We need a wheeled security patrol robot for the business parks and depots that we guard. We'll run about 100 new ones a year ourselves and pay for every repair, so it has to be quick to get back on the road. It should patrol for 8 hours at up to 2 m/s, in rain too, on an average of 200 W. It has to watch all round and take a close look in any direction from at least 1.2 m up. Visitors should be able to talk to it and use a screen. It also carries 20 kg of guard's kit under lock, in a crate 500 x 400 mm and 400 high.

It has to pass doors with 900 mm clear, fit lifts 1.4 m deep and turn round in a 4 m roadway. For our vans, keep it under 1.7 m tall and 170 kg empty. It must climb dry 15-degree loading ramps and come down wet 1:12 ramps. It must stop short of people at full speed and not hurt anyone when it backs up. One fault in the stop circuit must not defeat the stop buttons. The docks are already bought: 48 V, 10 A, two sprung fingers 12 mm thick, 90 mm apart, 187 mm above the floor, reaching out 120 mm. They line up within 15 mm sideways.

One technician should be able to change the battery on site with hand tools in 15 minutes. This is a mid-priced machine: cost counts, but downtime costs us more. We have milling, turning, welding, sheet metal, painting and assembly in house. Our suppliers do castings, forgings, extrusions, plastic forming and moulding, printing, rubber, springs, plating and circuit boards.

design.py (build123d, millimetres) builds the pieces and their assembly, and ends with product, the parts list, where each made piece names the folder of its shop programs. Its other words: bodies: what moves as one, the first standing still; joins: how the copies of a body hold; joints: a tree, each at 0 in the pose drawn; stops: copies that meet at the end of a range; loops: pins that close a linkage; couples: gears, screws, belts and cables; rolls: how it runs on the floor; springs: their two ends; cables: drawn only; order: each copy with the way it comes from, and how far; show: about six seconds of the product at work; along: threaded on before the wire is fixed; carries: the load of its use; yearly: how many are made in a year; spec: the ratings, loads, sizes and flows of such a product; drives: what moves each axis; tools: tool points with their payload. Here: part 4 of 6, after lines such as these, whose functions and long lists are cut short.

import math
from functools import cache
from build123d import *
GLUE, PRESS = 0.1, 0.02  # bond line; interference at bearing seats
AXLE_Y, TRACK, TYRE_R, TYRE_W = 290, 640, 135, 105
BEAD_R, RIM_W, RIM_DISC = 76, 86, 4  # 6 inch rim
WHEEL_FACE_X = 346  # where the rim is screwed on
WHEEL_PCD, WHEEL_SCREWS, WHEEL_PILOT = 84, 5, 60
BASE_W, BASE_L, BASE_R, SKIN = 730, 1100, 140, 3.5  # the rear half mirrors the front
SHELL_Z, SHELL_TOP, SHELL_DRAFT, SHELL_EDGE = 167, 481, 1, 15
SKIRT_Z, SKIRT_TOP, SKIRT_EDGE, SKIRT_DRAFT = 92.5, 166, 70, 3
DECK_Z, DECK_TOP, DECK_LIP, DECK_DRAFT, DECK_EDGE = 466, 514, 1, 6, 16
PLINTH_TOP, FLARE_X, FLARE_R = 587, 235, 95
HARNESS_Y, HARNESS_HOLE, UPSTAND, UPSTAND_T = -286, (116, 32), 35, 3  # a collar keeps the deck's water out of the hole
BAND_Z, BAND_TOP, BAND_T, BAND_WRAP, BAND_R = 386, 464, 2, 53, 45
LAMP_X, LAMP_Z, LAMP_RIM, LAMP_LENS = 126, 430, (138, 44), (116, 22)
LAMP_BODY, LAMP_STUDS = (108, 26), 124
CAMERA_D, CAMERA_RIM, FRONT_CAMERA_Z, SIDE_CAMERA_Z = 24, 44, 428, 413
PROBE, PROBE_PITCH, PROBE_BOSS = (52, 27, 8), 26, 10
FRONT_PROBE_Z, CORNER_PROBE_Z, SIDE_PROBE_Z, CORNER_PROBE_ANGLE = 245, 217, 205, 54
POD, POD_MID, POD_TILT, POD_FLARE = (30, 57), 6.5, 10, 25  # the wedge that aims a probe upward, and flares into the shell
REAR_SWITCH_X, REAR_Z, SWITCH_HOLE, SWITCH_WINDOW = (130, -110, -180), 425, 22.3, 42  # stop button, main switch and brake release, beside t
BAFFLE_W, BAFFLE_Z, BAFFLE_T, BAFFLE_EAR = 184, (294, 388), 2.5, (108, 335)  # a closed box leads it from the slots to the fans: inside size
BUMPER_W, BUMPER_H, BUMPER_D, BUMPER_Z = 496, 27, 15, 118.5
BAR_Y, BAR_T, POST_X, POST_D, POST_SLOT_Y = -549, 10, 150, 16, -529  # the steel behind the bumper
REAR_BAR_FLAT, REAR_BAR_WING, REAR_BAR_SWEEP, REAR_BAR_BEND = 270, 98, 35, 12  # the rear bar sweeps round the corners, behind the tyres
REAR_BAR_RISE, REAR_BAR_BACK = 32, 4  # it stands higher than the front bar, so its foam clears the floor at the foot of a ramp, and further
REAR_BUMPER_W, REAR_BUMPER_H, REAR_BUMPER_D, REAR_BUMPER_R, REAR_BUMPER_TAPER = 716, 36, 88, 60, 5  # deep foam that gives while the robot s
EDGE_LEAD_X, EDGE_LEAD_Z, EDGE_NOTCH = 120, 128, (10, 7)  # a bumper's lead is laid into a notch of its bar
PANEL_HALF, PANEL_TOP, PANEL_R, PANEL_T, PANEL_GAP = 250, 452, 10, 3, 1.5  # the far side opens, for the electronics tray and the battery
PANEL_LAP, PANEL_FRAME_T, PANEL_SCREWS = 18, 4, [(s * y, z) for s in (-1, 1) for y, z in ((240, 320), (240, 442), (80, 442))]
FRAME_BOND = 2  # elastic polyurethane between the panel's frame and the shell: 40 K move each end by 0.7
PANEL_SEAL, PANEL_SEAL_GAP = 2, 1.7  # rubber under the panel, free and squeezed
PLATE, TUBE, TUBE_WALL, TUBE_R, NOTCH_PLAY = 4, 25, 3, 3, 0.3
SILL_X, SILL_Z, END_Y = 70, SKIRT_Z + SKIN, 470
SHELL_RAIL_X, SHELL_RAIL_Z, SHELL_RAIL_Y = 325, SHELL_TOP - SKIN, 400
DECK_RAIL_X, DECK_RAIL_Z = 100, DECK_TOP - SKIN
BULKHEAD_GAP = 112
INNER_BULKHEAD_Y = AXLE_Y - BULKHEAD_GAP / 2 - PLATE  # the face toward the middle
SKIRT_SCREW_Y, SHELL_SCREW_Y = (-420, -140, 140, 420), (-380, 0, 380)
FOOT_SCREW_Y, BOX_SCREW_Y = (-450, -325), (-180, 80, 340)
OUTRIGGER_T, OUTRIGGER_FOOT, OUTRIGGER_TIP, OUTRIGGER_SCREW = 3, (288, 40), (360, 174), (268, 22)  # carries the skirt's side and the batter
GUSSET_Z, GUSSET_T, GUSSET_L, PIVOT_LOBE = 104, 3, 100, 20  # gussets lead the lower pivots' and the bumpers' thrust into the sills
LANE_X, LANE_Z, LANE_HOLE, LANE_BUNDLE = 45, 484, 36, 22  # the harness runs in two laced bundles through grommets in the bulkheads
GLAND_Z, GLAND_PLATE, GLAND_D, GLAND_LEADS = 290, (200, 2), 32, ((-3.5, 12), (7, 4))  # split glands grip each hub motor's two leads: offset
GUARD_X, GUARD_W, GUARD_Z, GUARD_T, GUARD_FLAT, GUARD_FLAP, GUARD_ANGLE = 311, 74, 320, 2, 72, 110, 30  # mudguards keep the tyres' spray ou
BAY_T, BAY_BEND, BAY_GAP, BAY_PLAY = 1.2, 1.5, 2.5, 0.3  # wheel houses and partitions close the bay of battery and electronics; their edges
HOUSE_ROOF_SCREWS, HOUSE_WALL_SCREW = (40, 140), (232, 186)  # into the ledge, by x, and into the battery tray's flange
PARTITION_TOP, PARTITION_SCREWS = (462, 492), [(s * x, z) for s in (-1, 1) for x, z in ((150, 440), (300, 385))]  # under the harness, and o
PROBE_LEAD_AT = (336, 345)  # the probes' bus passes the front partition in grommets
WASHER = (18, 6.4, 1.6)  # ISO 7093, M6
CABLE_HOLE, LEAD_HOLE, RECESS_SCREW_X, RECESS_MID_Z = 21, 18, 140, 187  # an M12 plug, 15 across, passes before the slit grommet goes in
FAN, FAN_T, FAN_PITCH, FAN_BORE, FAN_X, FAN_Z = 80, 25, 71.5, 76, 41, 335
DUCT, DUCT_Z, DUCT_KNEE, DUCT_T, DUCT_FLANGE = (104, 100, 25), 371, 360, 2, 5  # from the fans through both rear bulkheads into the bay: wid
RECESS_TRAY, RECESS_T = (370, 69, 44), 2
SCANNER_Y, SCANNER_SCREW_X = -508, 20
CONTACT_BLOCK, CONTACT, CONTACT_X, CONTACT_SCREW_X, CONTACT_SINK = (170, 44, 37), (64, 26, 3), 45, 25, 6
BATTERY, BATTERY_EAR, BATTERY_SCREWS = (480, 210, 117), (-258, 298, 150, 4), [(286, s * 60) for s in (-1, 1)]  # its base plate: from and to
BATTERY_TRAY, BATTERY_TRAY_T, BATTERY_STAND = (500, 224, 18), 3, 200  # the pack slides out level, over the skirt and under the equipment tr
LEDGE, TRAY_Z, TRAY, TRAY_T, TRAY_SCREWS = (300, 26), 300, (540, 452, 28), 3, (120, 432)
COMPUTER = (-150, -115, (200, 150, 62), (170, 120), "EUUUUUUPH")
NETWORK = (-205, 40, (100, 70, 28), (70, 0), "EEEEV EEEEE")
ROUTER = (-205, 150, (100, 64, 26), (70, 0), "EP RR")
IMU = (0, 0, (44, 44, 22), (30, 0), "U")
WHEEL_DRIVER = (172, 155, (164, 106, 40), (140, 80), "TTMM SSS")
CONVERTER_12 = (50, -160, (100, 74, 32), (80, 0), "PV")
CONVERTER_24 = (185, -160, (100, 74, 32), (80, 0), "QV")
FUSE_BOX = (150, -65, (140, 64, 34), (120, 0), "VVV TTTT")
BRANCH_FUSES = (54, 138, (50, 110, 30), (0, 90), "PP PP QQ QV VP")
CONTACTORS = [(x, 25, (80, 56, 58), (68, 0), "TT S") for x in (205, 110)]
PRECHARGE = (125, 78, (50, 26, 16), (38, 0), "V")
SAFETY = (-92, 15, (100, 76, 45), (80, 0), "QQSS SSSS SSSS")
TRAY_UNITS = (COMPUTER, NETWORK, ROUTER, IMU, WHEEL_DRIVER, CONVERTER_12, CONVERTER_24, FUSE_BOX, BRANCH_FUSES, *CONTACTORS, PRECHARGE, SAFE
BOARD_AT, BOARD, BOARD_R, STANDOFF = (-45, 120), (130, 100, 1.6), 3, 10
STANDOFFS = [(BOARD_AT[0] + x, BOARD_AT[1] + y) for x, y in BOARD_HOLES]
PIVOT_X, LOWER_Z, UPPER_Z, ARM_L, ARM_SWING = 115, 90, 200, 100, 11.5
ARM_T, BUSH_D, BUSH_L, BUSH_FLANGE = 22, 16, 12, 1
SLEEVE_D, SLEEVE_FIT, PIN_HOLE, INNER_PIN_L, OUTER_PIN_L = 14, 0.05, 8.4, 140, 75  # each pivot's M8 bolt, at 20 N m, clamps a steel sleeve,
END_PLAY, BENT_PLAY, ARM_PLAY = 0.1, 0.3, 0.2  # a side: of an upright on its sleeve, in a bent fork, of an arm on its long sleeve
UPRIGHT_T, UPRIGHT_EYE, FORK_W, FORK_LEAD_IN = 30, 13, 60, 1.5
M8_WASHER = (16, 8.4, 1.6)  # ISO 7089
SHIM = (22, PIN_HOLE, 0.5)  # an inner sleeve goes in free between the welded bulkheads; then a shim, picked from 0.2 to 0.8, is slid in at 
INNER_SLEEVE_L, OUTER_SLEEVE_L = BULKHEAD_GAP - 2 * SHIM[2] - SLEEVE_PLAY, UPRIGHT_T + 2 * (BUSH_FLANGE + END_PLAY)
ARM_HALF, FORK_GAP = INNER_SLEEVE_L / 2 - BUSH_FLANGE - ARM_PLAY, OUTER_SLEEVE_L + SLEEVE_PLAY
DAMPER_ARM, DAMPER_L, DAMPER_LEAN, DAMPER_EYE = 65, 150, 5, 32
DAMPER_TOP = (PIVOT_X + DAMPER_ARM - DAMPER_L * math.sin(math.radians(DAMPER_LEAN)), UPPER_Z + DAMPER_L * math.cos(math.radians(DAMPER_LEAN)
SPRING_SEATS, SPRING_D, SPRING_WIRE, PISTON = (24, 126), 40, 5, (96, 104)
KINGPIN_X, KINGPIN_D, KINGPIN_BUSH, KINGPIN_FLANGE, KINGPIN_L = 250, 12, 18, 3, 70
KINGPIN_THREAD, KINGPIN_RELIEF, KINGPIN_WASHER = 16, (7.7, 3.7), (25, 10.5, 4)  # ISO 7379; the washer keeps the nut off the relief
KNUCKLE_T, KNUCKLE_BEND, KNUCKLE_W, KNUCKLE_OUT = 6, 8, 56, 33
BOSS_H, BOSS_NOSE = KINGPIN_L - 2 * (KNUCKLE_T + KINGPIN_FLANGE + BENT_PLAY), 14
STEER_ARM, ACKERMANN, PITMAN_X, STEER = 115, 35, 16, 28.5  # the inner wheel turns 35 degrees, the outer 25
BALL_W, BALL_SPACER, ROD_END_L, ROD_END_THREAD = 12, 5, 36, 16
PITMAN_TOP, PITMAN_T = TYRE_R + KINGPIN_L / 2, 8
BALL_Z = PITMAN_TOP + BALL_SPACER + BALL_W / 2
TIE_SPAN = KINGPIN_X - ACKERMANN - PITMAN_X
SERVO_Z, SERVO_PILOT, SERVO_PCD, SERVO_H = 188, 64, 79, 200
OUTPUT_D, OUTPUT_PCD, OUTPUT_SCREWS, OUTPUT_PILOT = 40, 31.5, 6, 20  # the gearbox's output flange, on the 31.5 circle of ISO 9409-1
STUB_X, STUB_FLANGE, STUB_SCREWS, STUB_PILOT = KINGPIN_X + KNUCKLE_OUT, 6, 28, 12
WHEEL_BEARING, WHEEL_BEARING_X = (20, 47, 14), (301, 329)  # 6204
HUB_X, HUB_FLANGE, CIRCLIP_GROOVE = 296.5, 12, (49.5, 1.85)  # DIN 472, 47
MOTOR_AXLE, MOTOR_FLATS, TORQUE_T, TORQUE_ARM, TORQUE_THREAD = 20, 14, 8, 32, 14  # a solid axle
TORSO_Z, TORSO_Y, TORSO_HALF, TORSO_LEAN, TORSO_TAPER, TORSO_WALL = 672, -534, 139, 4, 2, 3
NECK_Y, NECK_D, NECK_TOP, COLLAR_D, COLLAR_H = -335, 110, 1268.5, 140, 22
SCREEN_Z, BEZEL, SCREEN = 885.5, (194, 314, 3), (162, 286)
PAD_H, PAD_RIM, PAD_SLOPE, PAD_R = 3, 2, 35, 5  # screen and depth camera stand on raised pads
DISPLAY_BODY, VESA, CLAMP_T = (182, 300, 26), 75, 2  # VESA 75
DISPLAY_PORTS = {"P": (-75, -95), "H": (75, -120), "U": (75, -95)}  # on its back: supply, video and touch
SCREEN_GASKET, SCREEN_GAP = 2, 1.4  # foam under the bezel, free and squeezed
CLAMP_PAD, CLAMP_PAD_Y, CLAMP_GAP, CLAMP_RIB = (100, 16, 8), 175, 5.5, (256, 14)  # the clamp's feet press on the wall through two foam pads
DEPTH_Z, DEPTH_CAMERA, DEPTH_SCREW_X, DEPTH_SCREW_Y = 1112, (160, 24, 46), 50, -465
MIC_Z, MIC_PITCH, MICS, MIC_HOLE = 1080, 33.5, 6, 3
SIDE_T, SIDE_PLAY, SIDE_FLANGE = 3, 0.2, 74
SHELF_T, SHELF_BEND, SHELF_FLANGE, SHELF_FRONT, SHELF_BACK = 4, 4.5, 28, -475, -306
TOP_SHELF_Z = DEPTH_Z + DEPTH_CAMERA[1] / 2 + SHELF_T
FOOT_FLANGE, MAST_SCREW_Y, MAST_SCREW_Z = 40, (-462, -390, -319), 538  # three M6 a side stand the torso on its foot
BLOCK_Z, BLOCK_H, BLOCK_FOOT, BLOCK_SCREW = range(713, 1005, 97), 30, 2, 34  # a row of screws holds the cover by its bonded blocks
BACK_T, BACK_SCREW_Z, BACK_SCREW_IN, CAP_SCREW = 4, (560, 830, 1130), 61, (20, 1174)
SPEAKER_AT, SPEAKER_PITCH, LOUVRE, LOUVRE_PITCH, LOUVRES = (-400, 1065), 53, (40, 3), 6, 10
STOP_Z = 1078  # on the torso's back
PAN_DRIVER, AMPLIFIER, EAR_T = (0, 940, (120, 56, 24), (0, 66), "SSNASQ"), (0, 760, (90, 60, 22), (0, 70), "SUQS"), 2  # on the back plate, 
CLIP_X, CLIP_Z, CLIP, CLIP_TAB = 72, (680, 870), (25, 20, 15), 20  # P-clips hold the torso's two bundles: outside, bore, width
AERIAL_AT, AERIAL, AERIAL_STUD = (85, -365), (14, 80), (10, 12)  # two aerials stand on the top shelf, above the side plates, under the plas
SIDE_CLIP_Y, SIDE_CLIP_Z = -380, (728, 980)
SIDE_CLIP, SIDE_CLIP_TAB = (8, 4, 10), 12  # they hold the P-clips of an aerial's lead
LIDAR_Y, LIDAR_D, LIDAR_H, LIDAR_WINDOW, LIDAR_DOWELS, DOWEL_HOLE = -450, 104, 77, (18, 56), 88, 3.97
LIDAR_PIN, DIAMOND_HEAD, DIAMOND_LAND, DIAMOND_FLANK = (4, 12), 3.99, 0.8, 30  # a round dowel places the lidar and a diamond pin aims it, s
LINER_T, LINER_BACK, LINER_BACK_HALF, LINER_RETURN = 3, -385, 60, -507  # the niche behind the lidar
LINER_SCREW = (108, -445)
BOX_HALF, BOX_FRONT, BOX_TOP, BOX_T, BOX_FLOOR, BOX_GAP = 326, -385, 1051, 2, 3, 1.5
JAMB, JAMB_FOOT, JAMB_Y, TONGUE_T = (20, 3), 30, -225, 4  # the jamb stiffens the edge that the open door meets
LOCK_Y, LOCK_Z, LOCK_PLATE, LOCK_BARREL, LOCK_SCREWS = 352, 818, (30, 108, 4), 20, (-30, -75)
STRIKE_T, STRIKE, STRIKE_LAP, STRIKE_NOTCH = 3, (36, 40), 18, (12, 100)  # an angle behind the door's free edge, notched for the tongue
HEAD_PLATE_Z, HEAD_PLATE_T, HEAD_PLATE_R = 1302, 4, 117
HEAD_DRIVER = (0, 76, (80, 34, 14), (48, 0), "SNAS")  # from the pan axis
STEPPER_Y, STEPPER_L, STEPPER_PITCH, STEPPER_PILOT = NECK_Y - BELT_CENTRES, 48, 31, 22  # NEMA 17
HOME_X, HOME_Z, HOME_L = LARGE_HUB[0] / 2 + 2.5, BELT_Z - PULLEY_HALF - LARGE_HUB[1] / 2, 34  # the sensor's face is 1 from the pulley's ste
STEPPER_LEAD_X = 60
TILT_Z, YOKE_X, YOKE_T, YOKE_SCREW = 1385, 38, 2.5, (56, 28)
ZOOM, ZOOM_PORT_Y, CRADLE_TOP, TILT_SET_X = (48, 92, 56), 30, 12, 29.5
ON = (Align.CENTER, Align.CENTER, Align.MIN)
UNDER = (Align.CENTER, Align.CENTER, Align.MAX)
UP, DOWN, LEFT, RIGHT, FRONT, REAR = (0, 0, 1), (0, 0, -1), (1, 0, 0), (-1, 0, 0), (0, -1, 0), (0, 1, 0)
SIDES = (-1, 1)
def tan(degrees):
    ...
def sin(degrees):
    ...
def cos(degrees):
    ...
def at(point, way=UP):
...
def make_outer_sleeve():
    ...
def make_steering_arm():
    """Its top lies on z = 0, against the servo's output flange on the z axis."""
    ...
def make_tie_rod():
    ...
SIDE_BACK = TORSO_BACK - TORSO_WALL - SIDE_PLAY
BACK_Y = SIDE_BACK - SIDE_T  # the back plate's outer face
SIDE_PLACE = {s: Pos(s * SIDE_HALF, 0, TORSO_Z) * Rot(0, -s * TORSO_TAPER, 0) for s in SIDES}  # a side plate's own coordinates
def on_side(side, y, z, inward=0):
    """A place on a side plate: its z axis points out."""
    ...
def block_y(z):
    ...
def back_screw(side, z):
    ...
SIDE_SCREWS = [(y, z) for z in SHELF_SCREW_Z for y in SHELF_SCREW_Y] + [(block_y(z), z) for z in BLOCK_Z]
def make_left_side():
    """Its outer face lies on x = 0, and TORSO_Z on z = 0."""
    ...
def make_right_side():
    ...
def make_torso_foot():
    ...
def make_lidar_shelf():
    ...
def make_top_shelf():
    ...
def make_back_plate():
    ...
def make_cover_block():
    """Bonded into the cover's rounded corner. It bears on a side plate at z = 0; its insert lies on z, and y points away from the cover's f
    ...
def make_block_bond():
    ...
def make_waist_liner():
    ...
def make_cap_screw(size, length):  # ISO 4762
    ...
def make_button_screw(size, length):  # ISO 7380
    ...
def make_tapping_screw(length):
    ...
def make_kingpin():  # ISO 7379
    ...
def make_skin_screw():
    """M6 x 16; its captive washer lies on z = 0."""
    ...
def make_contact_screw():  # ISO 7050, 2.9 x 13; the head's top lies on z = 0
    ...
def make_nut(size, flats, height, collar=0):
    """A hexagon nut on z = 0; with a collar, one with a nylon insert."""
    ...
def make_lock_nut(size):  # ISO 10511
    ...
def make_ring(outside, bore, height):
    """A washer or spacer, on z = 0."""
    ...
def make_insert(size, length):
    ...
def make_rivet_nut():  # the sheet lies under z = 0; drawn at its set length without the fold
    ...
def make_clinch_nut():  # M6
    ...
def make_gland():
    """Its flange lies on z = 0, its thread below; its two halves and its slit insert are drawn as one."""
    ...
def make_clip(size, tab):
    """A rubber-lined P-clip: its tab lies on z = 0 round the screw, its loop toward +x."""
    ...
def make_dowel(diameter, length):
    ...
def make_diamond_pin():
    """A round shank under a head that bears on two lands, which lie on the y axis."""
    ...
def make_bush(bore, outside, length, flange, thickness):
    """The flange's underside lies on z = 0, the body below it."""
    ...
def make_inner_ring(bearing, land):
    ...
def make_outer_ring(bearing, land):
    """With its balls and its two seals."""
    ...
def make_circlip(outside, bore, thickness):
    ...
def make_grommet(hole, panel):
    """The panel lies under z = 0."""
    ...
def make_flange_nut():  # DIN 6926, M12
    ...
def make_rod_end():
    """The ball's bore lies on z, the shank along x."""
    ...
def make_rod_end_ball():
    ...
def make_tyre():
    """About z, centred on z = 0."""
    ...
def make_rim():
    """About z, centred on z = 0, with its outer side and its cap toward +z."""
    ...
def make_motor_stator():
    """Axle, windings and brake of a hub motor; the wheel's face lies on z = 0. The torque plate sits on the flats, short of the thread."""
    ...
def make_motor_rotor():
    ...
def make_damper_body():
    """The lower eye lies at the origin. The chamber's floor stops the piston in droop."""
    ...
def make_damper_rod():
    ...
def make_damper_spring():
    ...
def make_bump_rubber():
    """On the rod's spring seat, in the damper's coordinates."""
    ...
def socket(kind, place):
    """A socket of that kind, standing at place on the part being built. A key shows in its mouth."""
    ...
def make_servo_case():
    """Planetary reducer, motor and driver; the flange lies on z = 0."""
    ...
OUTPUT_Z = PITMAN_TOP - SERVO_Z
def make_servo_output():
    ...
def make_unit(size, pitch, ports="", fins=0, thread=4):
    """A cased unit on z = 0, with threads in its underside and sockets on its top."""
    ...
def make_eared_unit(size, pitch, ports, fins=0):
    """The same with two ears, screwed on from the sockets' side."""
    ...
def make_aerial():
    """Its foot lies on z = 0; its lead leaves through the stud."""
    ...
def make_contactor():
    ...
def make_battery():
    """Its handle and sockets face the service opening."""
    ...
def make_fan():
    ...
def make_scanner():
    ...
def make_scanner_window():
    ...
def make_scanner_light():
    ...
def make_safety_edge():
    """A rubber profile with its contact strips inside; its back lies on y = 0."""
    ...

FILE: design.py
def make_rear_bumper():
    """Skinned foam round its contact strips, on the face of the rear bar, whose back lies on y = 0."""
    half, bar, face = REAR_BUMPER_W / 2, BAR_T + GLUE, -BAR_T - REAR_BUMPER_D
    heel, wing = REAR_BAR_WING * sin(REAR_BAR_SWEEP), 2 * REAR_BAR_WING
    with BuildPart() as bumper:
        with BuildSketch():
            add(symmetric((half, heel), (half - (heel - face) * tan(REAR_BUMPER_TAPER), face, REAR_BUMPER_R)))
        extrude(amount=REAR_BUMPER_H / 2, both=True)
        fillet([e for e in bumper.edges() if abs(e.center().Z) > 1 and e.center().Y < heel - 1], REAR_BUMPER_H / 3)
        with BuildSketch():
            add(rear_bar_plan(wing, bar))
            add(symmetric((REAR_BAR_FLAT, -1), (REAR_BAR_FLAT + wing * cos(REAR_BAR_SWEEP), wing * sin(REAR_BAR_SWEEP) - 1)))
        extrude(amount=REAR_BUMPER_H, both=True, mode=Mode.SUBTRACT)
    return bumper.part


def make_lamp():
    """The rim lies on z = 0; body and studs below it."""
    with BuildPart() as lamp:
        with BuildSketch():
            SlotOverall(*LAMP_RIM)
        extrude(amount=4)
        fillet(lamp.faces().sort_by(Axis.Z)[-1].edges(), 2)
        with BuildSketch():
            SlotOverall(*LAMP_BODY)
        extrude(amount=-18)
        with Locations(*grid(LAMP_STUDS, 0)):
            Cylinder(2, 11, align=UNDER)
        with BuildSketch(Plane.XY.offset(4)):
            SlotOverall(LAMP_LENS[0] + 8, LAMP_LENS[1] + 8)
        extrude(amount=-3, mode=Mode.SUBTRACT)
    return lamp.part


def make_lamp_lens():
    with BuildPart() as lens:
        with BuildSketch(Plane.XY.offset(1)):
            SlotOverall(*LAMP_LENS)
        extrude(amount=1.5)
        with Locations((0, 0, 2.5)), GridLocations(18.6, 0, 6, 1):
            Cone(8.2, 5, 1.5, align=ON)
    return lens.part


def make_camera():
    """A flush camera with a dished rim on z = 0 and a threaded barrel."""
    return turned((0, -21), (CAMERA_D / 2, -21, -0.8), (CAMERA_D / 2, 0), (CAMERA_RIM / 2, 0), (CAMERA_RIM / 2, 2.5, 1), (CAMERA_RIM / 2 - 4, 2.5), (9, 0.3), (9, -3), (0, -3))


def make_camera_lens():
    return turned((0, -3), (9, -3), (9, 0.3), (4, 1.8), (0, 1.8))


def make_probe():
    """Twin ultrasonic probe; its back lies on z = 0."""
    with BuildPart() as probe:
        with BuildSketch():
            SlotOverall(*PROBE[:2])
        extrude(amount=PROBE[2] - 2)
        with Locations(*grid(PROBE_PITCH, 0)):
            Cone(12.5, 11, PROBE[2], align=ON)
        with BuildSketch(Plane.XY.offset(PROBE[2])):
            with Locations(*grid(PROBE_PITCH, 0)):
                Circle(8.5)
                Circle(7, mode=Mode.SUBTRACT)
        extrude(amount=-1.5, mode=Mode.SUBTRACT)
        Cylinder(PROBE_BOSS / 2, 4, align=UNDER)
    return probe.part


def make_switch_body():
    """For a 22 mm panel hole; the collar lies on z = 0."""
    return turned((0, -42), (10, -42), (10, -14), (11, -14), (11, 0), (14.75, 0), (14.75, 11, -1), (6, 11), (6, 6), (8, 6), (8, 2), (0, 2))


def make_isolator():
    """For the same hole, from behind: its shoulder lies on z = 0, with two M8 studs at its back."""
    with BuildPart() as body:
        add(turned((0, -30), (23, -30, 2), (23, 0), (11, 0), (11, SKIN + 11), (6, SKIN + 11), (6, SKIN + 6), (8, SKIN + 6), (8, SKIN + 2), (0, SKIN + 2)))
        with Locations(*[(0, s * 12, -30) for s in SIDES]):
            Cylinder(4, 16, align=UNDER)
    return body.part


def make_stop_head():
    return turned((0, 2), (8, 2), (8, 6), (6, 6), (6, 20), (20, 22), (20, 32, 6), (0, 34))


def make_switch_knob():
    with BuildPart() as knob:
        add(turned((0, 2), (8, 2), (8, 6), (6, 6), (6, 11), (10, 11), (10, 15, -1), (0, 15)))
        with Locations((0, 0, 15)):
            Box(6, 18, 11, align=ON)
    return knob.part


def make_display():
    """The bezel lies on z = 0."""
    with BuildPart() as display:
        with BuildSketch():
            RectangleRounded(BEZEL[0], BEZEL[1], 8)
        extrude(amount=BEZEL[2])
        with BuildSketch():
            RectangleRounded(DISPLAY_BODY[0], DISPLAY_BODY[1] - 2, 5)
        extrude(amount=-DISPLAY_BODY[2])
        with Locations((0, 0, BEZEL[2])):
            Box(SCREEN[0] + 2, SCREEN[1] + 2, 1.5, align=UNDER, mode=Mode.SUBTRACT)
        drill(at((0, 0, -DISPLAY_BODY[2]), DOWN), grid(VESA, VESA), 4, 8)  # VESA 75
        for kind, point in DISPLAY_PORTS.items():
            socket(kind, at((*point, -DISPLAY_BODY[2]), DOWN))
    return display.part


def make_display_panel():
    with BuildPart() as panel:
        with Locations((0, 0, BEZEL[2] - 1.5)):
            Box(*SCREEN, 1.2, align=ON)
    return panel.part


def make_depth_camera():
    """Its window lies on y = 0."""
    with BuildPart() as camera:
        with BuildSketch(Plane.XZ):
            SlotOverall(*DEPTH_CAMERA[:2])
        extrude(amount=-DEPTH_CAMERA[2])
        drill(Plane.XZ, [(x, 0) for x in (-32, -12, 8, 22)], 9, 0.6)
        drill(Plane.XY.offset(DEPTH_CAMERA[1] / 2), grid(2 * DEPTH_SCREW_X, 0, y=DEPTH_SCREW_Y - face_y(DEPTH_Z) + PAD_H), 3, 7)
    return camera.part


def make_microphones():
    with BuildPart() as bar:
        Box(MICS * MIC_PITCH - 20, 14, 7, align=UNDER)
        drill(Plane.XY, [((k - (MICS - 1) / 2) * MIC_PITCH, 0) for k in range(MICS)], MIC_HOLE, 2)
    return bar.part


def make_speaker():
    """The flange's front lies on z = 0."""
    with BuildPart() as speaker:
        with BuildSketch():
            RectangleRounded(66, 66, 6)
        extrude(amount=-3)
        add(turned((0, -36), (22.5, -36), (22.5, -22), (16, -22), (30, -3), (0, -3)))
        Cone(8, 28.5, 14, align=UNDER, mode=Mode.SUBTRACT)
        drill(Plane.XY, grid(SPEAKER_PITCH, SPEAKER_PITCH), 3.6, 3)
    return speaker.part


def make_lidar():
    radius, (low, high) = LIDAR_D / 2, LIDAR_WINDOW
    with BuildPart() as lidar:
        add(turned((0, 0), (radius, 0, -1), (radius, low), (radius - 4, low), (radius - 4, high), (radius, high), (radius, LIDAR_H, 4), (0, LIDAR_H)))
        drill(at((0, 0, 0), DOWN), [(0, 0)], 6, 10)
        drill(at((0, 0, 0), DOWN), grid(LIDAR_DOWELS, 0), 4.05, 6)
    return lidar.part


def make_zoom_camera():
    with BuildPart() as camera:
        with Locations((0, 10, 0)):
            Box(ZOOM[0], ZOOM[1] - 20, ZOOM[2])
        with Locations(at((0, -ZOOM[1] / 2, 2), FRONT)):
            Cylinder(21, 22, align=UNDER)
            Cylinder(17, 2, align=UNDER, mode=Mode.SUBTRACT)
        drill(at((0, 0, -ZOOM[2] / 2), DOWN), grid(24, 0), 3, 7)
        socket("D", Pos(0, ZOOM_PORT_Y, ZOOM[2] / 2))
    return camera.part


def make_home_sensor():
    """M8 x 1; its face lies on z = 0."""
    return turned((0, 0), (4, 0, -0.5), (4, HOME_L), (0, HOME_L))


LOCK_GRIP = BOX_T + STRIKE_T + 0.8  # from the door's face to the tongue


def make_lock_plate():
    """The escutcheon lies on z = 0 and hangs toward -y. A lug on the spindle runs in its quarter slot."""
    width, length, thickness = LOCK_PLATE
    with BuildPart() as plate:
        with BuildSketch():
            with Locations((0, 18 - length / 2)):
                RectangleRounded(width, length, 8)
        extrude(amount=thickness)
        Cylinder(LOCK_BARREL / 2, LOCK_GRIP - 0.1, align=UNDER)
        Cylinder(6.05, 20, mode=Mode.SUBTRACT)
        with BuildSketch(Plane.XY.offset(thickness)):
            with Locations((1.5, -1.5)):
                Rectangle(12.5, 12.5, align=(Align.MAX, Align.MIN))
        extrude(amount=-2, mode=Mode.SUBTRACT)
        drill(Plane.XY.offset(thickness), [(0, y) for y in LOCK_SCREWS], 4, thickness)
    return plate.part


def make_lock_handle():
    top = LOCK_PLATE[2] + 0.1
    with BuildPart() as handle:
        with BuildSketch(Plane.XY.offset(top)):
            with Locations((0, -37)):
                SlotOverall(100, 20, rotation=90)
        extrude(amount=5.5)
        fillet(handle.faces().sort_by(Axis.Z)[-1].edges(), 2)
        with Locations((0, 0, top)):
            Cylinder(6, top + LOCK_GRIP, align=UNDER)
            Box(8, 8, top + LOCK_GRIP + TONGUE_T - 0.2, align=UNDER)
            Box(3, 10, 2, align=(Align.CENTER, Align.MIN, Align.MAX))
        drill(at((0, 0, 0.2 - LOCK_GRIP - TONGUE_T), DOWN), [(0, 0)], 4, 9)
    return handle.part


# ---------------------------------------------------------------- places
CORNER_NAMES = ("front left", "front right", "rear left", "rear right")
CORNER_AT = [(side, end * AXLE_Y) for end in SIDES for side in (1, -1)]
CORNERS = [Pos(0, y) * Rot(0, 0, 90 - 90 * side) for side, y in CORNER_AT]  # x points outward in each
ENDS = [Rot(0, 0, turn) * Pos(0, -END_Y - PLATE, SKIRT_TOP) for turn in (0, 180)]  # the recess trays
OUTER_X = PIVOT_X + ARM_L
INNER_PINS = ((PIVOT_X, LOWER_Z), (PIVOT_X, UPPER_Z), DAMPER_TOP)
OUTER_PINS = ((OUTER_X, LOWER_Z), (OUTER_X, UPPER_Z), (PIVOT_X + DAMPER_ARM, UPPER_Z))
DAMPERS = [c * Pos(PIVOT_X + DAMPER_ARM, 0, UPPER_Z) * Rot(0, -DAMPER_LEAN, 0) for c in CORNERS]
BALL_Y = STEER_ARM - AXLE_Y
BALL_X = [side * x for side in (1, -1) for x in (KINGPIN_X - ACKERMANN, PITMAN_X)]  # outer and inner, left then right
ROD_ENDS = [Pos(x, BALL_Y, BALL_Z) * Rot(0, 0, turn) for x, turn in zip(BALL_X, (180, 0, 0, 180))]
SERVO = Pos(0, -AXLE_Y, SERVO_Z)
TRAY_TOP = TRAY_Z + TRAY_T
BATTERY_TRAY_Z = OUTRIGGER_TIP[1]
BATTERY_Z = BATTERY_TRAY_Z + BATTERY_TRAY_T
BULKHEAD_Y = [end * AXLE_Y + s * (BULKHEAD_GAP + PLATE) / 2 for end in SIDES for s in SIDES]
PAN = Pos(0, NECK_Y, 0)
TILT = Pos(0, NECK_Y, TILT_Z)
HEAD_DECK = HEAD_PLATE_Z + HEAD_PLATE_T
LOCK = Plane((-BOX_HALF, LOCK_Y, LOCK_Z), x_dir=FRONT, z_dir=RIGHT).location
FLIP = Rot(180, 0, 0)
PANEL = on_shell(90, 0, 0) * Pos(0, 0, PANEL_SEAL_GAP - SKIN - FRAME_BOND)
CAMERAS = [on_shell(0, 0, FRONT_CAMERA_Z), PANEL * Pos(0, SIDE_CAMERA_Z, PANEL_T), on_shell(180, 0, REAR_Z), on_shell(270, 0, SIDE_CAMERA_Z)]
LAMPS = [on_shell(0, side * LAMP_X, LAMP_Z) for side in (1, -1)]
SIDE_PODS = [PANEL * Pos(0, SIDE_PROBE_Z, PANEL_T + GLUE), on_shell(270, 0, SIDE_PROBE_Z) * Pos(0, 0, GLUE)]
CORNER_PODS = [on_corner(side, CORNER_PROBE_Z) * Pos(0, 0, GLUE) for side in (1, -1)]
PROBES = [on_shell(face, 0, FRONT_PROBE_Z) * Pos(0, 0, GLUE) for face in (0, 180)] + [p * Pos(0, 0, POD_MID) * Rot(-POD_TILT, 0, 0) * Pos(0, 0, GLUE) * Rot(0, 0, 90) for p in SIDE_PODS + CORNER_PODS]
REAR_STOP, ISOLATOR, RELEASE = [on_shell(180, x, REAR_Z) for x in REAR_SWITCH_X]
STOP_BUTTONS = [REAR_STOP, at((0, BACK_Y, STOP_Z), REAR)]
HALF_TURNS = [Rot(0, 0, turn) for turn in (0, 180)]
BUMPERS = [Pos(0, BAR_Y, BUMPER_Z), HALF_TURNS[1] * Pos(0, BAR_Y - REAR_BAR_BACK, BUMPER_Z + REAR_BAR_RISE)]
DISPLAY_AT, CLAMP_AT = on_face(SCREEN_Z, -PAD_H - SCREEN_GAP), on_face(SCREEN_Z, TORSO_WALL + CLAMP_GAP)
AERIALS = grid(2 * AERIAL_AT[0], 0, y=AERIAL_AT[1])
SIDE_CLIPS = [on_side(side, SIDE_CLIP_Y, z, SIDE_T) * FLIP for side in (1, -1) for z in SIDE_CLIP_Z]
HOUSE_SCREWS = [place for side, y in CORNER_AT for end in [math.copysign(1, y)] for place in (
    *[at((side * x, end * TRAY_SCREWS[1] / 2, HOUSE_TOP - BAY_T), DOWN) for x in HOUSE_ROOF_SCREWS],
    at((side * HOUSE_WALL_SCREW[0], end * (HOUSE_Y + BAY_T), HOUSE_WALL_SCREW[1]), (0, end, 0)))]
MAST_SCREWS = [on_side(side, y, MAST_SCREW_Z) for side in (1, -1) for y in MAST_SCREW_Y]
CLIPS = [at((side * (CLIP_X - CLIP_TAB), BACK_Y - BACK_T, z), FRONT) * Rot(0, 0, 90 - 90 * side) for side in SIDES for z in CLIP_Z]
DOME_RINGS = [PAN * Rot(0, 0, turn) for turn in (120, 240, 0)]
SPEAKERS = [on_side(side, *SPEAKER_AT, SIDE_T) for side in (1, -1)]
BLOCKS = [on_side(side, block_y(z), z, SIDE_T) * Rot(0, 0, -90 - side * TORSO_LEAN) for side in (1, -1) for z in BLOCK_Z]
CONTACTS = [ENDS[1] * at((side * CONTACT_X, -RECESS_TRAY[1], RECESS_MID_Z - SKIRT_TOP), FRONT) for side in SIDES]
GROMMETS = [at((x, -END_Y, z), REAR) for x, z in ((0, RECESS_MID_Z), (EDGE_LEAD_X, EDGE_LEAD_Z))]
GROMMETS += [at((x, END_Y, z), FRONT) for x, z in (*grid(2 * CONTACT_X, 0, y=RECESS_MID_Z), (-EDGE_LEAD_X, EDGE_LEAD_Z))] + [Pos(STEPPER_LEAD_X, STEPPER_Y, TOP_SHELF_Z)]
FANS = [at((side * FAN_X, END_Y, FAN_Z), FRONT) for side in SIDES]
TORSO_UNITS = (PAN_DRIVER, AMPLIFIER)


def pins(points, half, end):
    """Along y at each corner: the heads (end 1) face the robot's middle, the nuts (end -1) away from it."""
    return [at((side * x, y - math.copysign(half, y) * end, z), (0, -math.copysign(1, y) * end, 0)) for side, y in CORNER_AT for x, z in points]


def both_ends(points, half):
    return pins(points, half, 1) + pins(points, half, -1)


def gussets(y, way):
    """On both sills at both ends, from the bulkheads' faces at y toward the ends (way 1) or the middle."""
    return [Plane((side * SILL_OUT, end * y, GUSSET_Z + GUSSET_T / 2), x_dir=(side, 0, 0), z_dir=(0, 0, side * end * way)).location for end in SIDES for side in SIDES]


def on_axle(corners, x, way=LEFT):
    return [corner * at((x, 0, TYRE_R), way) for corner in corners]


def pattern(places, points, z=0, flip=False):
    """A pattern of points on each place, lifted by z."""
    return [place * Pos(*p, z) * (FLIP if flip else Location()) for place in places for p in points]


def level(points, z, way=UP):
    return [at((*p, z), way) for p in points]


def upright_at(points, y, way):
    """The same for points (x, z) on an upright plate."""
    return [at((x, y, z), way) for x, z in points]


def seat(unit):
    """Where a cased unit stands: on the tray, the torso's back plate or the head plate."""
    if unit in TRAY_UNITS:
        return Pos(*unit[:2], TRAY_TOP)
    return PAN * Pos(*unit[:2], HEAD_DECK) if unit == HEAD_DRIVER else at((unit[0], BACK_Y - BACK_T, unit[1]), FRONT)


def placed(places, piece):
    return [place * piece for place in places]


if __name__ == "__main__":
    bush, rivet_nut = make_bush(SLEEVE_D, BUSH_D, BUSH_L, ARM_T, BUSH_FLANGE), make_rivet_nut()
    assembly = Compound(children=[
        *placed([Pos(0, y, 0) for y in BULKHEAD_Y], make_bulkhead()),  # Bulkhead
        *placed([Pos(s * SILL_X, 0, SILL_Z) * Rot(0, 180, 0) for s in SIDES], make_sill()),  # Sill
        *placed([Pos(s * SHELL_RAIL_X, 0, SHELL_RAIL_Z) for s in SIDES], make_shell_rail()),  # Shell rail
        *placed([Pos(s * DECK_RAIL_X, 0, DECK_RAIL_Z) for s in SIDES], make_deck_rail()),  # Deck rail
        *placed([Rot(0, 0, turn) * Pos(0, -END_Y, 0) for turn in (0, 180)], make_end_plate()),  # End plate
        *placed(gussets(INNER_BULKHEAD_Y, -1), make_pivot_gusset()),  # Pivot gusset
        *placed(gussets(END_Y - END_BAY, 1), make_end_gusset()),  # End gusset
        *placed([Pos(side * (SILL_X + DECK_RAIL_X) / 2, 0, 0) * Rot(0, 0, turn) for turn in (180, 0) for side in SIDES], make_brace()),  # Brace
        SERVO * make_servo_plate(),  # Servo plate-1
        *placed([Rot(0, 0, turn) * Pos(0, -INNER_BULKHEAD_Y, TRAY_Z) for turn in (0, 180)], make_ledge()),  # Ledge
        *placed(level(grid(2 * SILL_X, 0), SILL_Z + TUBE), make_battery_stand()),  # Battery stand
        Pos(0, 0, BATTERY_TRAY_Z) * make_battery_tray(),  # Battery tray-1
        Pos(-BATTERY[0] / 2, 0, BATTERY_Z) * make_battery_keeper(),  # Battery keeper-1
        *placed(level(BATTERY_SCREWS, BATTERY_TRAY_Z, DOWN), make_clinch_nut()),  # Battery nut
        *placed([Rot(0, 0, turn) for turn in (0, 180)], make_outrigger()),  # Outrigger
        Pos(0, AXLE_Y, GLAND_Z) * make_gland_plate(),  # Gland plate-1
        *placed(level(SKIRT_SCREWS, SILL_Z, DOWN), rivet_nut),  # Skirt nut
        *placed(level(on_rails(SHELL_RAIL_X, SHELL_SCREW_Y), SHELL_RAIL_Z), rivet_nut),  # Shell nut
        *placed(level(on_rails(DECK_RAIL_X, FOOT_SCREW_Y + BOX_SCREW_Y), DECK_RAIL_Z), rivet_nut),  # Deck nut

        *placed([c * Pos(PIVOT_X, 0, z) for c in CORNERS for z in (LOWER_Z, UPPER_Z)], make_wishbone()),  # Wishbone
        *placed([c * at((PIVOT_X, s * ARM_HALF, z), (0, s, 0)) for c in CORNERS for z in (LOWER_Z, UPPER_Z) for s in SIDES], bush),  # Wishbone bush
        *placed([c * Pos(OUTER_X, 0, LOWER_Z) for c in CORNERS[:2]], make_front_upright()),  # Front upright
        *placed([c * Pos(OUTER_X, 0, LOWER_Z) for c in CORNERS[2:]], make_rear_upright()),  # Rear upright
        *placed([c * at((OUTER_X, s * UPRIGHT_T / 2, z), (0, s, 0)) for c in CORNERS for z in (LOWER_Z, UPPER_Z) for s in SIDES], bush),  # Upright bush
        *placed(pattern(pins(INNER_PINS, INNER_SLEEVE_L / 2, 1), [(0, 0)], -INNER_SLEEVE_L), make_inner_sleeve()),  # Inner sleeve
        *placed(both_ends(INNER_PINS, BULKHEAD_GAP / 2 - SHIM[2]), make_ring(*SHIM)),  # Shim
        *placed(pins(INNER_PINS, BULKHEAD_GAP / 2 + PLATE, 1), make_cap_screw(8, INNER_PIN_L)),  # Inner pin
        *placed(pins(INNER_PINS, BULKHEAD_GAP / 2 + PLATE, -1), make_lock_nut(8)),  # Inner pin nut
        *placed(pattern(pins(OUTER_PINS, OUTER_SLEEVE_L / 2, 1), [(0, 0)], -OUTER_SLEEVE_L), make_outer_sleeve()),  # Outer sleeve
        *placed(both_ends(OUTER_PINS, FORK_W / 2), make_ring(*M8_WASHER)),  # Pin washer
        *placed(pins(OUTER_PINS, FORK_W / 2 + M8_WASHER[2], 1), make_cap_screw(8, OUTER_PIN_L)),  # Outer pin
        *placed(pins(OUTER_PINS, FORK_W / 2 + M8_WASHER[2], -1), make_lock_nut(8)),  # Outer pin nut
        *placed(DAMPERS[:2], make_damper_body()),  # Damper body
        *placed(DAMPERS[:2], make_damper_rod()),  # Damper rod
        *placed(pattern(DAMPERS[:2], [(0, 0)], SPRING_SEATS[0]), make_damper_spring()),  # Damper spring
        *placed(DAMPERS[:2], make_bump_rubber()),  # Damper rubber
        *placed(DAMPERS[2:], make_damper_body()),  # Rear damper body
        *placed(DAMPERS[2:], make_damper_rod()),  # Rear damper rod
        *placed(pattern(DAMPERS[2:], [(0, 0)], SPRING_SEATS[0]), make_damper_spring()),  # Rear damper spring
        *placed(DAMPERS[2:], make_bump_rubber()),  # Rear damper rubber
        *placed([c * at((DAMPER_TOP[0], s * (DAMPER_EYE + ARM_PLAY) / 2, DAMPER_TOP[1]), (0, s, 0)) for c in CORNERS for s in SIDES], make_damper_spacer()),  # Damper spacer

        *placed([c * at((KINGPIN_X, 0, TYRE_R + s * BOSS_H / 2), (0, 0, s)) for c in CORNERS[:2] for s in SIDES], make_bush(KINGPIN_D, KINGPIN_BUSH, 20, 24, KINGPIN_FLANGE)),  # Kingpin bush
        CORNERS[0] * Pos(KINGPIN_X, 0, TYRE_R) * make_left_knuckle(),  # Left knuckle-1
        CORNERS[1] * Pos(KINGPIN_X, 0, TYRE_R) * make_right_knuckle(),  # Right knuckle-1
        *placed([c * Pos(KINGPIN_X, 0, PITMAN_TOP) for c in CORNERS[:2]], make_kingpin()),  # Kingpin
        *placed([c * at((KINGPIN_X, 0, PITMAN_TOP - KINGPIN_L), DOWN) for c in CORNERS[:2]], make_ring(*KINGPIN_WASHER)),  # Kingpin washer
        *placed([c * at((KINGPIN_X, 0, PITMAN_TOP - KINGPIN_L - KINGPIN_WASHER[2]), DOWN) for c in CORNERS[:2]], make_lock_nut(10)),  # Kingpin nut
        *placed(on_axle(CORNERS[:2], STUB_X), make_stub_axle()),  # Stub axle
        *placed(pattern(on_axle(CORNERS[:2], STUB_X), grid(STUB_SCREWS, STUB_SCREWS), STUB_FLANGE), make_cap_screw(6, 12)),  # Stub screw
        *placed(on_axle(CORNERS[:2], WHEEL_FACE_X), make_front_hub()),  # Front hub
        *placed([p for c in CORNERS[:2] for x in WHEEL_BEARING_X for p in on_axle([c], x)], make_inner_ring(WHEEL_BEARING, 28.6)),  # Wheel bearing inner
        *placed([p for c in CORNERS[:2] for x in WHEEL_BEARING_X for p in on_axle([c], x)], make_outer_ring(WHEEL_BEARING, 28.6)),  # Wheel bearing outer
        *placed(on_axle(CORNERS[:2], WHEEL_BEARING_X[0] + WHEEL_BEARING[2]), make_hub_spacer()),  # Hub spacer
        *placed(on_axle(CORNERS[:2], WHEEL_BEARING_X[0] - 0.05, RIGHT), make_circlip(CIRCLIP_GROOVE[0], 41, 1.75)),  # Hub circlip
        *placed(on_axle(CORNERS[:2], WHEEL_BEARING_X[1] + WHEEL_BEARING[2]), make_flange_nut()),  # Hub nut

        *placed(on_axle(CORNERS[2:], WHEEL_FACE_X), make_motor_stator()),  # Hub motor stator
        *placed(on_axle(CORNERS[2:], WHEEL_FACE_X), make_motor_rotor()),  # Hub motor rotor
        *placed(on_axle(CORNERS[2:], OUTER_X - UPRIGHT_EYE - TORQUE_T), make_torque_plate()),  # Torque plate
        *placed([c * at((OUTER_X - UPRIGHT_EYE - TORQUE_T, 0, TYRE_R + TORQUE_ARM), RIGHT) for c in CORNERS[2:]], make_cap_screw(8, 20)),  # Torque screw
        *placed(on_axle(CORNERS[2:], OUTER_X - UPRIGHT_EYE - TORQUE_T, RIGHT), make_lock_nut(MOTOR_AXLE)),  # Axle nut
        *placed(on_axle(CORNERS, TRACK / 2), make_rim()),  # Rim
        *placed(on_axle(CORNERS, TRACK / 2), make_tyre()),  # Tyre
        *placed(pattern(on_axle(CORNERS, WHEEL_FACE_X), ring(WHEEL_PCD, WHEEL_SCREWS), RIM_DISC), make_cap_screw(6, 16)),  # Wheel screw

        SERVO * make_servo_case(),  # Steering servo-1
        SERVO * make_servo_output(),  # Servo output-1
        *placed(pattern([SERVO], ring(SERVO_PCD, 4, 45), -PLATE, True), make_cap_screw(5, 12)),  # Servo screw
        Pos(0, -AXLE_Y, PITMAN_TOP) * make_steering_arm(),  # Steering arm-1
        *placed(pattern([SERVO], ring(OUTPUT_PCD, OUTPUT_SCREWS), OUTPUT_Z - PITMAN_T, True), make_cap_screw(5, 16)),  # Arm screw
        *placed([at((side * (PITMAN_X + TIE_SPAN / 2), BALL_Y, BALL_Z), LEFT) for side in (1, -1)], make_tie_rod()),  # Tie rod
        *placed(ROD_ENDS, make_rod_end()),  # Rod end
        *placed(ROD_ENDS, make_rod_end_ball()),  # Rod end ball
        *placed([p * at((ROD_END_L, 0, 0), LEFT) for p in ROD_ENDS], make_nut(8, 13, 4)),  # Jam nut
        *placed(level([(x, BALL_Y) for x in BALL_X], PITMAN_TOP), make_ring(12, 8.2, BALL_SPACER)),  # Ball spacer
        *placed(level([(x, BALL_Y) for x in BALL_X[::2]], BALL_Z + BALL_W / 2), make_cap_screw(8, 35)),  # Outer ball screw
        *placed(level([(x, BALL_Y) for x in BALL_X[::2]], PITMAN_TOP - KNUCKLE_T, DOWN), make_lock_nut(8)),  # Ball nut
        *placed(level([(x, BALL_Y) for x in BALL_X[1::2]], BALL_Z + BALL_W / 2), make_cap_screw(8, 25)),  # Inner ball screw

        *placed([Pos(side * GUARD_X, y, GUARD_Z) * HALF_TURNS[y > 0] for side, y in CORNER_AT], make_mudguard()),  # Mudguard
        *placed(HALF_TURNS, make_left_wheel_house()),  # Left wheel house
        *placed(HALF_TURNS, make_right_wheel_house()),  # Right wheel house
        *placed(HOUSE_SCREWS, make_button_screw(4, 5)),  # House screw
        Pos(0, -INNER_BULKHEAD_Y, 0) * make_front_partition(),  # Front partition-1
        Pos(0, INNER_BULKHEAD_Y, 0) * make_rear_partition(),  # Rear partition-1
        *placed([end * p for end in HALF_TURNS for p in upright_at(PARTITION_SCREWS, BAY_T - INNER_BULKHEAD_Y, REAR)], make_button_screw(4, 5)),  # Partition screw
        *placed(upright_at(grid(2 * PROBE_LEAD_AT[0], 0, y=PROBE_LEAD_AT[1]), BAY_T - INNER_BULKHEAD_Y, REAR), make_grommet(LEAD_HOLE, BAY_T)),  # Partition grommet
        Pos(0, 0, BATTERY_Z) * make_battery(),  # Battery-1
        *placed(level(BATTERY_SCREWS, BATTERY_Z + BATTERY_EAR[3]), make_cap_screw(6, 12)),  # Battery screw
        Pos(0, 0, TRAY_Z) * make_equipment_tray(),  # Equipment tray-1
        *placed(level(grid(*TRAY_SCREWS), TRAY_TOP), make_cap_screw(4, 8)),  # Tray screw
        seat(COMPUTER) * make_unit(*COMPUTER[2:], 15),  # Computer-1
        seat(NETWORK) * make_unit(*NETWORK[2:]),  # Network switch-1
        seat(ROUTER) * make_unit(*ROUTER[2:]),  # Router-1
        seat(IMU) * make_unit(*IMU[2:]),  # Inertial unit-1
        seat(WHEEL_DRIVER) * make_unit(*WHEEL_DRIVER[2:], 11),  # Wheel driver-1
        seat(CONVERTER_12) * make_unit(*CONVERTER_12[2:], 9),  # Converter 12 V-1
        seat(CONVERTER_24) * make_unit(*CONVERTER_24[2:], 9),  # Converter 24 V-1
        seat(FUSE_BOX) * make_unit(*FUSE_BOX[2:]),  # Fuse box-1
        seat(BRANCH_FUSES) * make_unit(*BRANCH_FUSES[2:]),  # Branch fuses-1
        *placed([seat(unit) for unit in CONTACTORS], make_contactor()),  # Contactor
        seat(PRECHARGE) * make_unit(*PRECHARGE[2:]),  # Precharge resistor-1
        seat(SAFETY) * make_unit(*SAFETY[2:]),  # Safety controller-1
        *placed(level([p for unit in TRAY_UNITS for p in unit_screws(unit)], TRAY_Z, DOWN), make_button_screw(4, 10)),  # Unit screw
        *placed(level(STANDOFFS, TRAY_TOP), make_nut(3, 5.5, STANDOFF)),  # Standoff
        *placed(level(STANDOFFS, TRAY_Z, DOWN), make_button_screw(3, 6)),  # Standoff screw
        Pos(*BOARD_AT, TRAY_TOP + STANDOFF) * make_control_board(),  # Control board-1
        *placed(level(STANDOFFS, TRAY_TOP + STANDOFF + BOARD[2]), make_button_screw(3, 6)),  # Board screw
        *placed(FANS, make_fan()),  # Fan
        *placed(upright_at(INNER_FAN_SCREWS, END_Y - FAN_T, FRONT), make_cap_screw(4, 30)),  # Fan screw
        make_air_duct(),  # Air duct-1
        *placed(upright_at(OUTER_FAN_SCREWS, END_Y - FAN_T - DUCT_FLANGE, FRONT), make_cap_screw(4, 35)),  # Duct screw
        make_vent_baffle(),  # Vent baffle-1
        BAFFLE_RIM * make_vent_gasket(),  # Vent gasket-1
        *placed(upright_at(grid(2 * BAFFLE_EAR[0], 0, y=BAFFLE_EAR[1]), END_Y + 2 * PLATE, REAR), make_cap_screw(4, 8)),  # Baffle screw

        *placed(GROMMETS, make_grommet(LEAD_HOLE, PLATE)),  # Grommet
        *placed([at((side * LANE_X, y + PLATE / 2, LANE_Z), REAR) for y in BULKHEAD_Y for side in SIDES], make_grommet(LANE_HOLE, PLATE)),  # Harness grommet
        *placed(level(grid(2 * SILL_X, 0, y=AXLE_Y), GLAND_Z, DOWN), make_gland()),  # Gland
        *placed(level(grid(2 * SILL_X, 0, y=AXLE_Y), GLAND_Z + GLAND_PLATE[1]), make_nut(GLAND_D, 41, 7)),  # Gland nut
        *placed(ENDS, make_recess_tray()),  # Recess tray
        *placed([end * at((s * RECESS_SCREW_X, -RECESS_T, RECESS_MID_Z - SKIRT_TOP), FRONT) for end in ENDS for s in SIDES], make_cap_screw(4, 6)),  # Recess screw
        Pos(0, SCANNER_Y, SKIRT_TOP) * make_scanner(),  # Scanner-1
        Pos(0, SCANNER_Y, SKIRT_TOP) * make_scanner_window(),  # Scanner window-1
        Pos(0, SCANNER_Y, SKIRT_TOP) * make_scanner_light(),  # Scanner light-1
        *placed(level(grid(2 * SCANNER_SCREW_X, 0, y=SCANNER_Y), SKIRT_TOP - RECESS_T, DOWN), make_button_screw(3, 8)),  # Scanner screw
        ENDS[1] * make_contact_block(),  # Contact block-1
        *placed(level(grid(2 * SCANNER_SCREW_X, 0, y=-SCANNER_Y), SKIRT_TOP - RECESS_T, DOWN), make_tapping_screw(13)),  # Block screw
        *placed(CONTACTS, make_charging_contact()),  # Charging contact
        *placed(pattern(CONTACTS, grid(2 * CONTACT_SCREW_X, 0), CONTACT[2]), make_contact_screw()),  # Contact screw
        make_skirt(),  # Skirt-1
        *placed(level(SKIRT_SCREWS, SKIRT_Z, DOWN), make_skin_screw()),  # Skirt screw
        *placed([at((s * POST_X, -END_Y - PLATE, BUMPER_Z), FRONT) for s in SIDES], make_bumper_post()),  # Bumper post
        *placed([at((s * POST_X, END_Y + PLATE, BUMPER_Z), REAR) for s in SIDES], make_rear_post()),  # Rear post
        BUMPERS[0] * make_bumper_bar(),  # Bumper bar-1
        BUMPERS[1] * make_rear_bar(),  # Rear bar-1
        *placed([at((s * POST_X, end * END_Y, BUMPER_Z), (0, -end, 0)) for end in SIDES for s in SIDES], make_ring(*M8_WASHER)),  # Bumper washer
        *placed([at((s * POST_X, M8_WASHER[2] - END_Y, BUMPER_Z), REAR) for s in SIDES], make_cap_screw(8, 90)),  # Bumper screw
        *placed([at((s * POST_X, END_Y - M8_WASHER[2], BUMPER_Z), FRONT) for s in SIDES], make_cap_screw(8, 100)),  # Rear bar screw
        BUMPERS[0] * Pos(0, -BAR_T - GLUE, 0) * make_safety_edge(),  # Safety edge-1
        BUMPERS[1] * make_rear_bumper(),  # Rear bumper-1

        make_base_shell(),  # Base shell-1
        *placed(level(on_rails(SHELL_RAIL_X, SHELL_SCREW_Y), SHELL_TOP), make_skin_screw()),  # Shell screw
        on_shell(0, 0, BAND_Z) * Pos(0, 0, GLUE) * Rot(-90, 0, 0) * make_lamp_band(),  # Lamp band-1
        on_shell(180, 0, BAND_Z) * Pos(0, 0, GLUE) * Rot(-90, 0, 0) * make_rear_band(),  # Rear band-1
        *placed(LAMPS, make_lamp()),  # Lamp
        *placed(LAMPS, make_lamp_lens()),  # Lamp lens
        *placed(pattern(LAMPS, grid(LAMP_STUDS, 0), -SKIN, True), make_lock_nut(4)),  # Lamp nut
        CAMERAS[0] * make_camera(),  # Front camera-1
        *placed(CAMERAS[1:], make_camera()),  # Camera
        *placed(CAMERAS, make_camera_lens()),  # Camera lens
        *placed([p * Pos(0, 0, -panel) * FLIP for p, panel in zip(CAMERAS, (SKIN, PANEL_T, SKIN, SKIN))], make_nut(CAMERA_D, 30, 5)),  # Camera nut
        *placed(SIDE_PODS, make_side_pod()),  # Side pod
        *placed(CORNER_PODS, make_corner_pod()),  # Corner pod
        *placed(PROBES, make_probe()),  # Probe
        *placed(STOP_BUTTONS, make_switch_body()),  # Stop button
        *placed(STOP_BUTTONS, make_stop_head()),  # Stop head
        ISOLATOR * Pos(0, 0, -SKIN) * make_isolator(),  # Main switch-1
        ISOLATOR * make_switch_knob(),  # Switch knob-1
        RELEASE * make_switch_body(),  # Release switch-1
        RELEASE * make_switch_knob(),  # Release knob-1
        *placed([p * Pos(0, 0, -panel) * FLIP for p, panel in zip((*STOP_BUTTONS, RELEASE), (SKIN, BACK_T, SKIN))] + [ISOLATOR], make_nut(22, 27, 6)),  # Switch nut
        PANEL * make_panel_frame(),  # Panel frame-1
        PANEL * make_frame_bond(),  # Frame bond-1
        PANEL * make_panel_seal(),  # Panel seal-1
        PANEL * make_service_panel(),  # Service panel-1
        *placed(pattern([PANEL], PANEL_SCREWS, PANEL_T), make_button_screw(4, 10)),  # Panel screw
        make_deck(),  # Deck-1
        Pos(0, HARNESS_Y, DECK_TOP + GLUE) * make_harness_collar(),  # Harness collar-1

        make_torso_foot(),  # Torso foot-1
        *placed(pattern(MAST_SCREWS, [(0, 0)], -SIDE_T - SHELF_T, True), make_clinch_nut()),  # Mast nut
        *placed(level(on_rails(DECK_RAIL_X, FOOT_SCREW_Y), DECK_TOP + SHELF_T), make_cap_screw(6, 20)),  # Foot screw
        SIDE_PLACE[1] * make_left_side(),  # Left side-1
        SIDE_PLACE[-1] * make_right_side(),  # Right side-1
        *placed(MAST_SCREWS, make_button_screw(6, 12)),  # Mast screw
        *placed([on_side(side, y, z) for side in (1, -1) for y, z in SIDE_SCREWS], make_button_screw(4, 8)),  # Side screw
        *placed(SPEAKERS, make_speaker()),  # Speaker
        *placed(pattern(SPEAKERS, grid(SPEAKER_PITCH, SPEAKER_PITCH), -3, True), make_cap_screw(3, 6)),  # Speaker screw
        *placed(SIDE_CLIPS, make_clip(SIDE_CLIP, SIDE_CLIP_TAB)),  # Side clip
        *placed(pattern(SIDE_CLIPS, [(0, 0)], -SIDE_T, True), make_button_screw(4, 12)),  # Side clip screw
        *placed(pattern(SIDE_CLIPS, [(0, 0)], EAR_T), make_lock_nut(4)),  # Side clip nut
        make_back_plate(),  # Back plate-1
        *placed([at((x, SIDE_BACK, z), REAR) for x, z in [back_screw(side, z) for side in (1, -1) for z in BACK_SCREW_Z]], make_button_screw(4, 8)),  # Back screw
        seat(PAN_DRIVER) * make_eared_unit(*PAN_DRIVER[2:], 7),  # Pan driver-1
        seat(AMPLIFIER) * make_eared_unit(*AMPLIFIER[2:]),  # Amplifier-1
        *placed([p for unit in TORSO_UNITS for p in pattern([seat(unit)], grid(*unit[3]), EAR_T)], make_cap_screw(4, 6)),  # Driver screw
        *placed(CLIPS, make_clip(CLIP, CLIP_TAB)),  # Cable clip
        *placed(pattern(CLIPS, [(0, 0)], EAR_T), make_button_screw(4, 6)),  # Clip screw
        make_lidar_shelf(),  # Lidar shelf-1
        make_waist_liner(),  # Waist liner-1
        Pos(0, LIDAR_Y, PLINTH_TOP + LINER_T) * make_lidar(),  # Lidar-1
        Pos(0, LIDAR_Y, PLINTH_TOP + LINER_T + LIDAR_WINDOW[0]) * make_ring(LIDAR_D - 1, LIDAR_D - 8, LIDAR_WINDOW[1] - LIDAR_WINDOW[0]),  # Lidar window-1
        Pos(-LIDAR_DOWELS / 2, LIDAR_Y, PLINTH_TOP - SHELF_T) * make_dowel(*LIDAR_PIN),  # Lidar dowel-1
        Pos(LIDAR_DOWELS / 2, LIDAR_Y, PLINTH_TOP - SHELF_T) * make_diamond_pin(),  # Diamond pin-1
        at((0, LIDAR_Y, PLINTH_TOP), DOWN) * make_ring(*WASHER),  # Lidar washer-1
        at((0, LIDAR_Y, PLINTH_TOP - WASHER[2]), DOWN) * make_cap_screw(6, 12),  # Lidar screw-1
        *placed(level(grid(2 * LINER_SCREW[0], 0, y=LINER_SCREW[1]), PLINTH_TOP + LINER_T), make_button_screw(4, 8)),  # Liner screw
        make_top_shelf(),  # Top shelf-1
        Pos(0, face_y(DEPTH_Z) - PAD_H, DEPTH_Z) * make_depth_camera(),  # Depth camera-1
        *placed(level(grid(2 * DEPTH_SCREW_X, 0, y=DEPTH_SCREW_Y), TOP_SHELF_Z), make_cap_screw(3, 10)),  # Depth screw
        *placed(level(AERIALS, TOP_SHELF_Z), make_aerial()),  # Aerial
        *placed(level(AERIALS, TOP_SHELF_Z - SHELF_T, DOWN), make_nut(AERIAL_STUD[0], 16, 5)),  # Aerial nut
        make_torso_cover(),  # Torso cover-1
        *placed(BLOCKS, make_cover_block()),  # Cover block
        *placed(BLOCKS, make_block_bond()),  # Block bond
        *placed(BLOCKS, make_insert(4, 8)),  # Block insert
        DISPLAY_AT * make_display(),  # Display-1
        DISPLAY_AT * make_display_panel(),  # Display panel-1
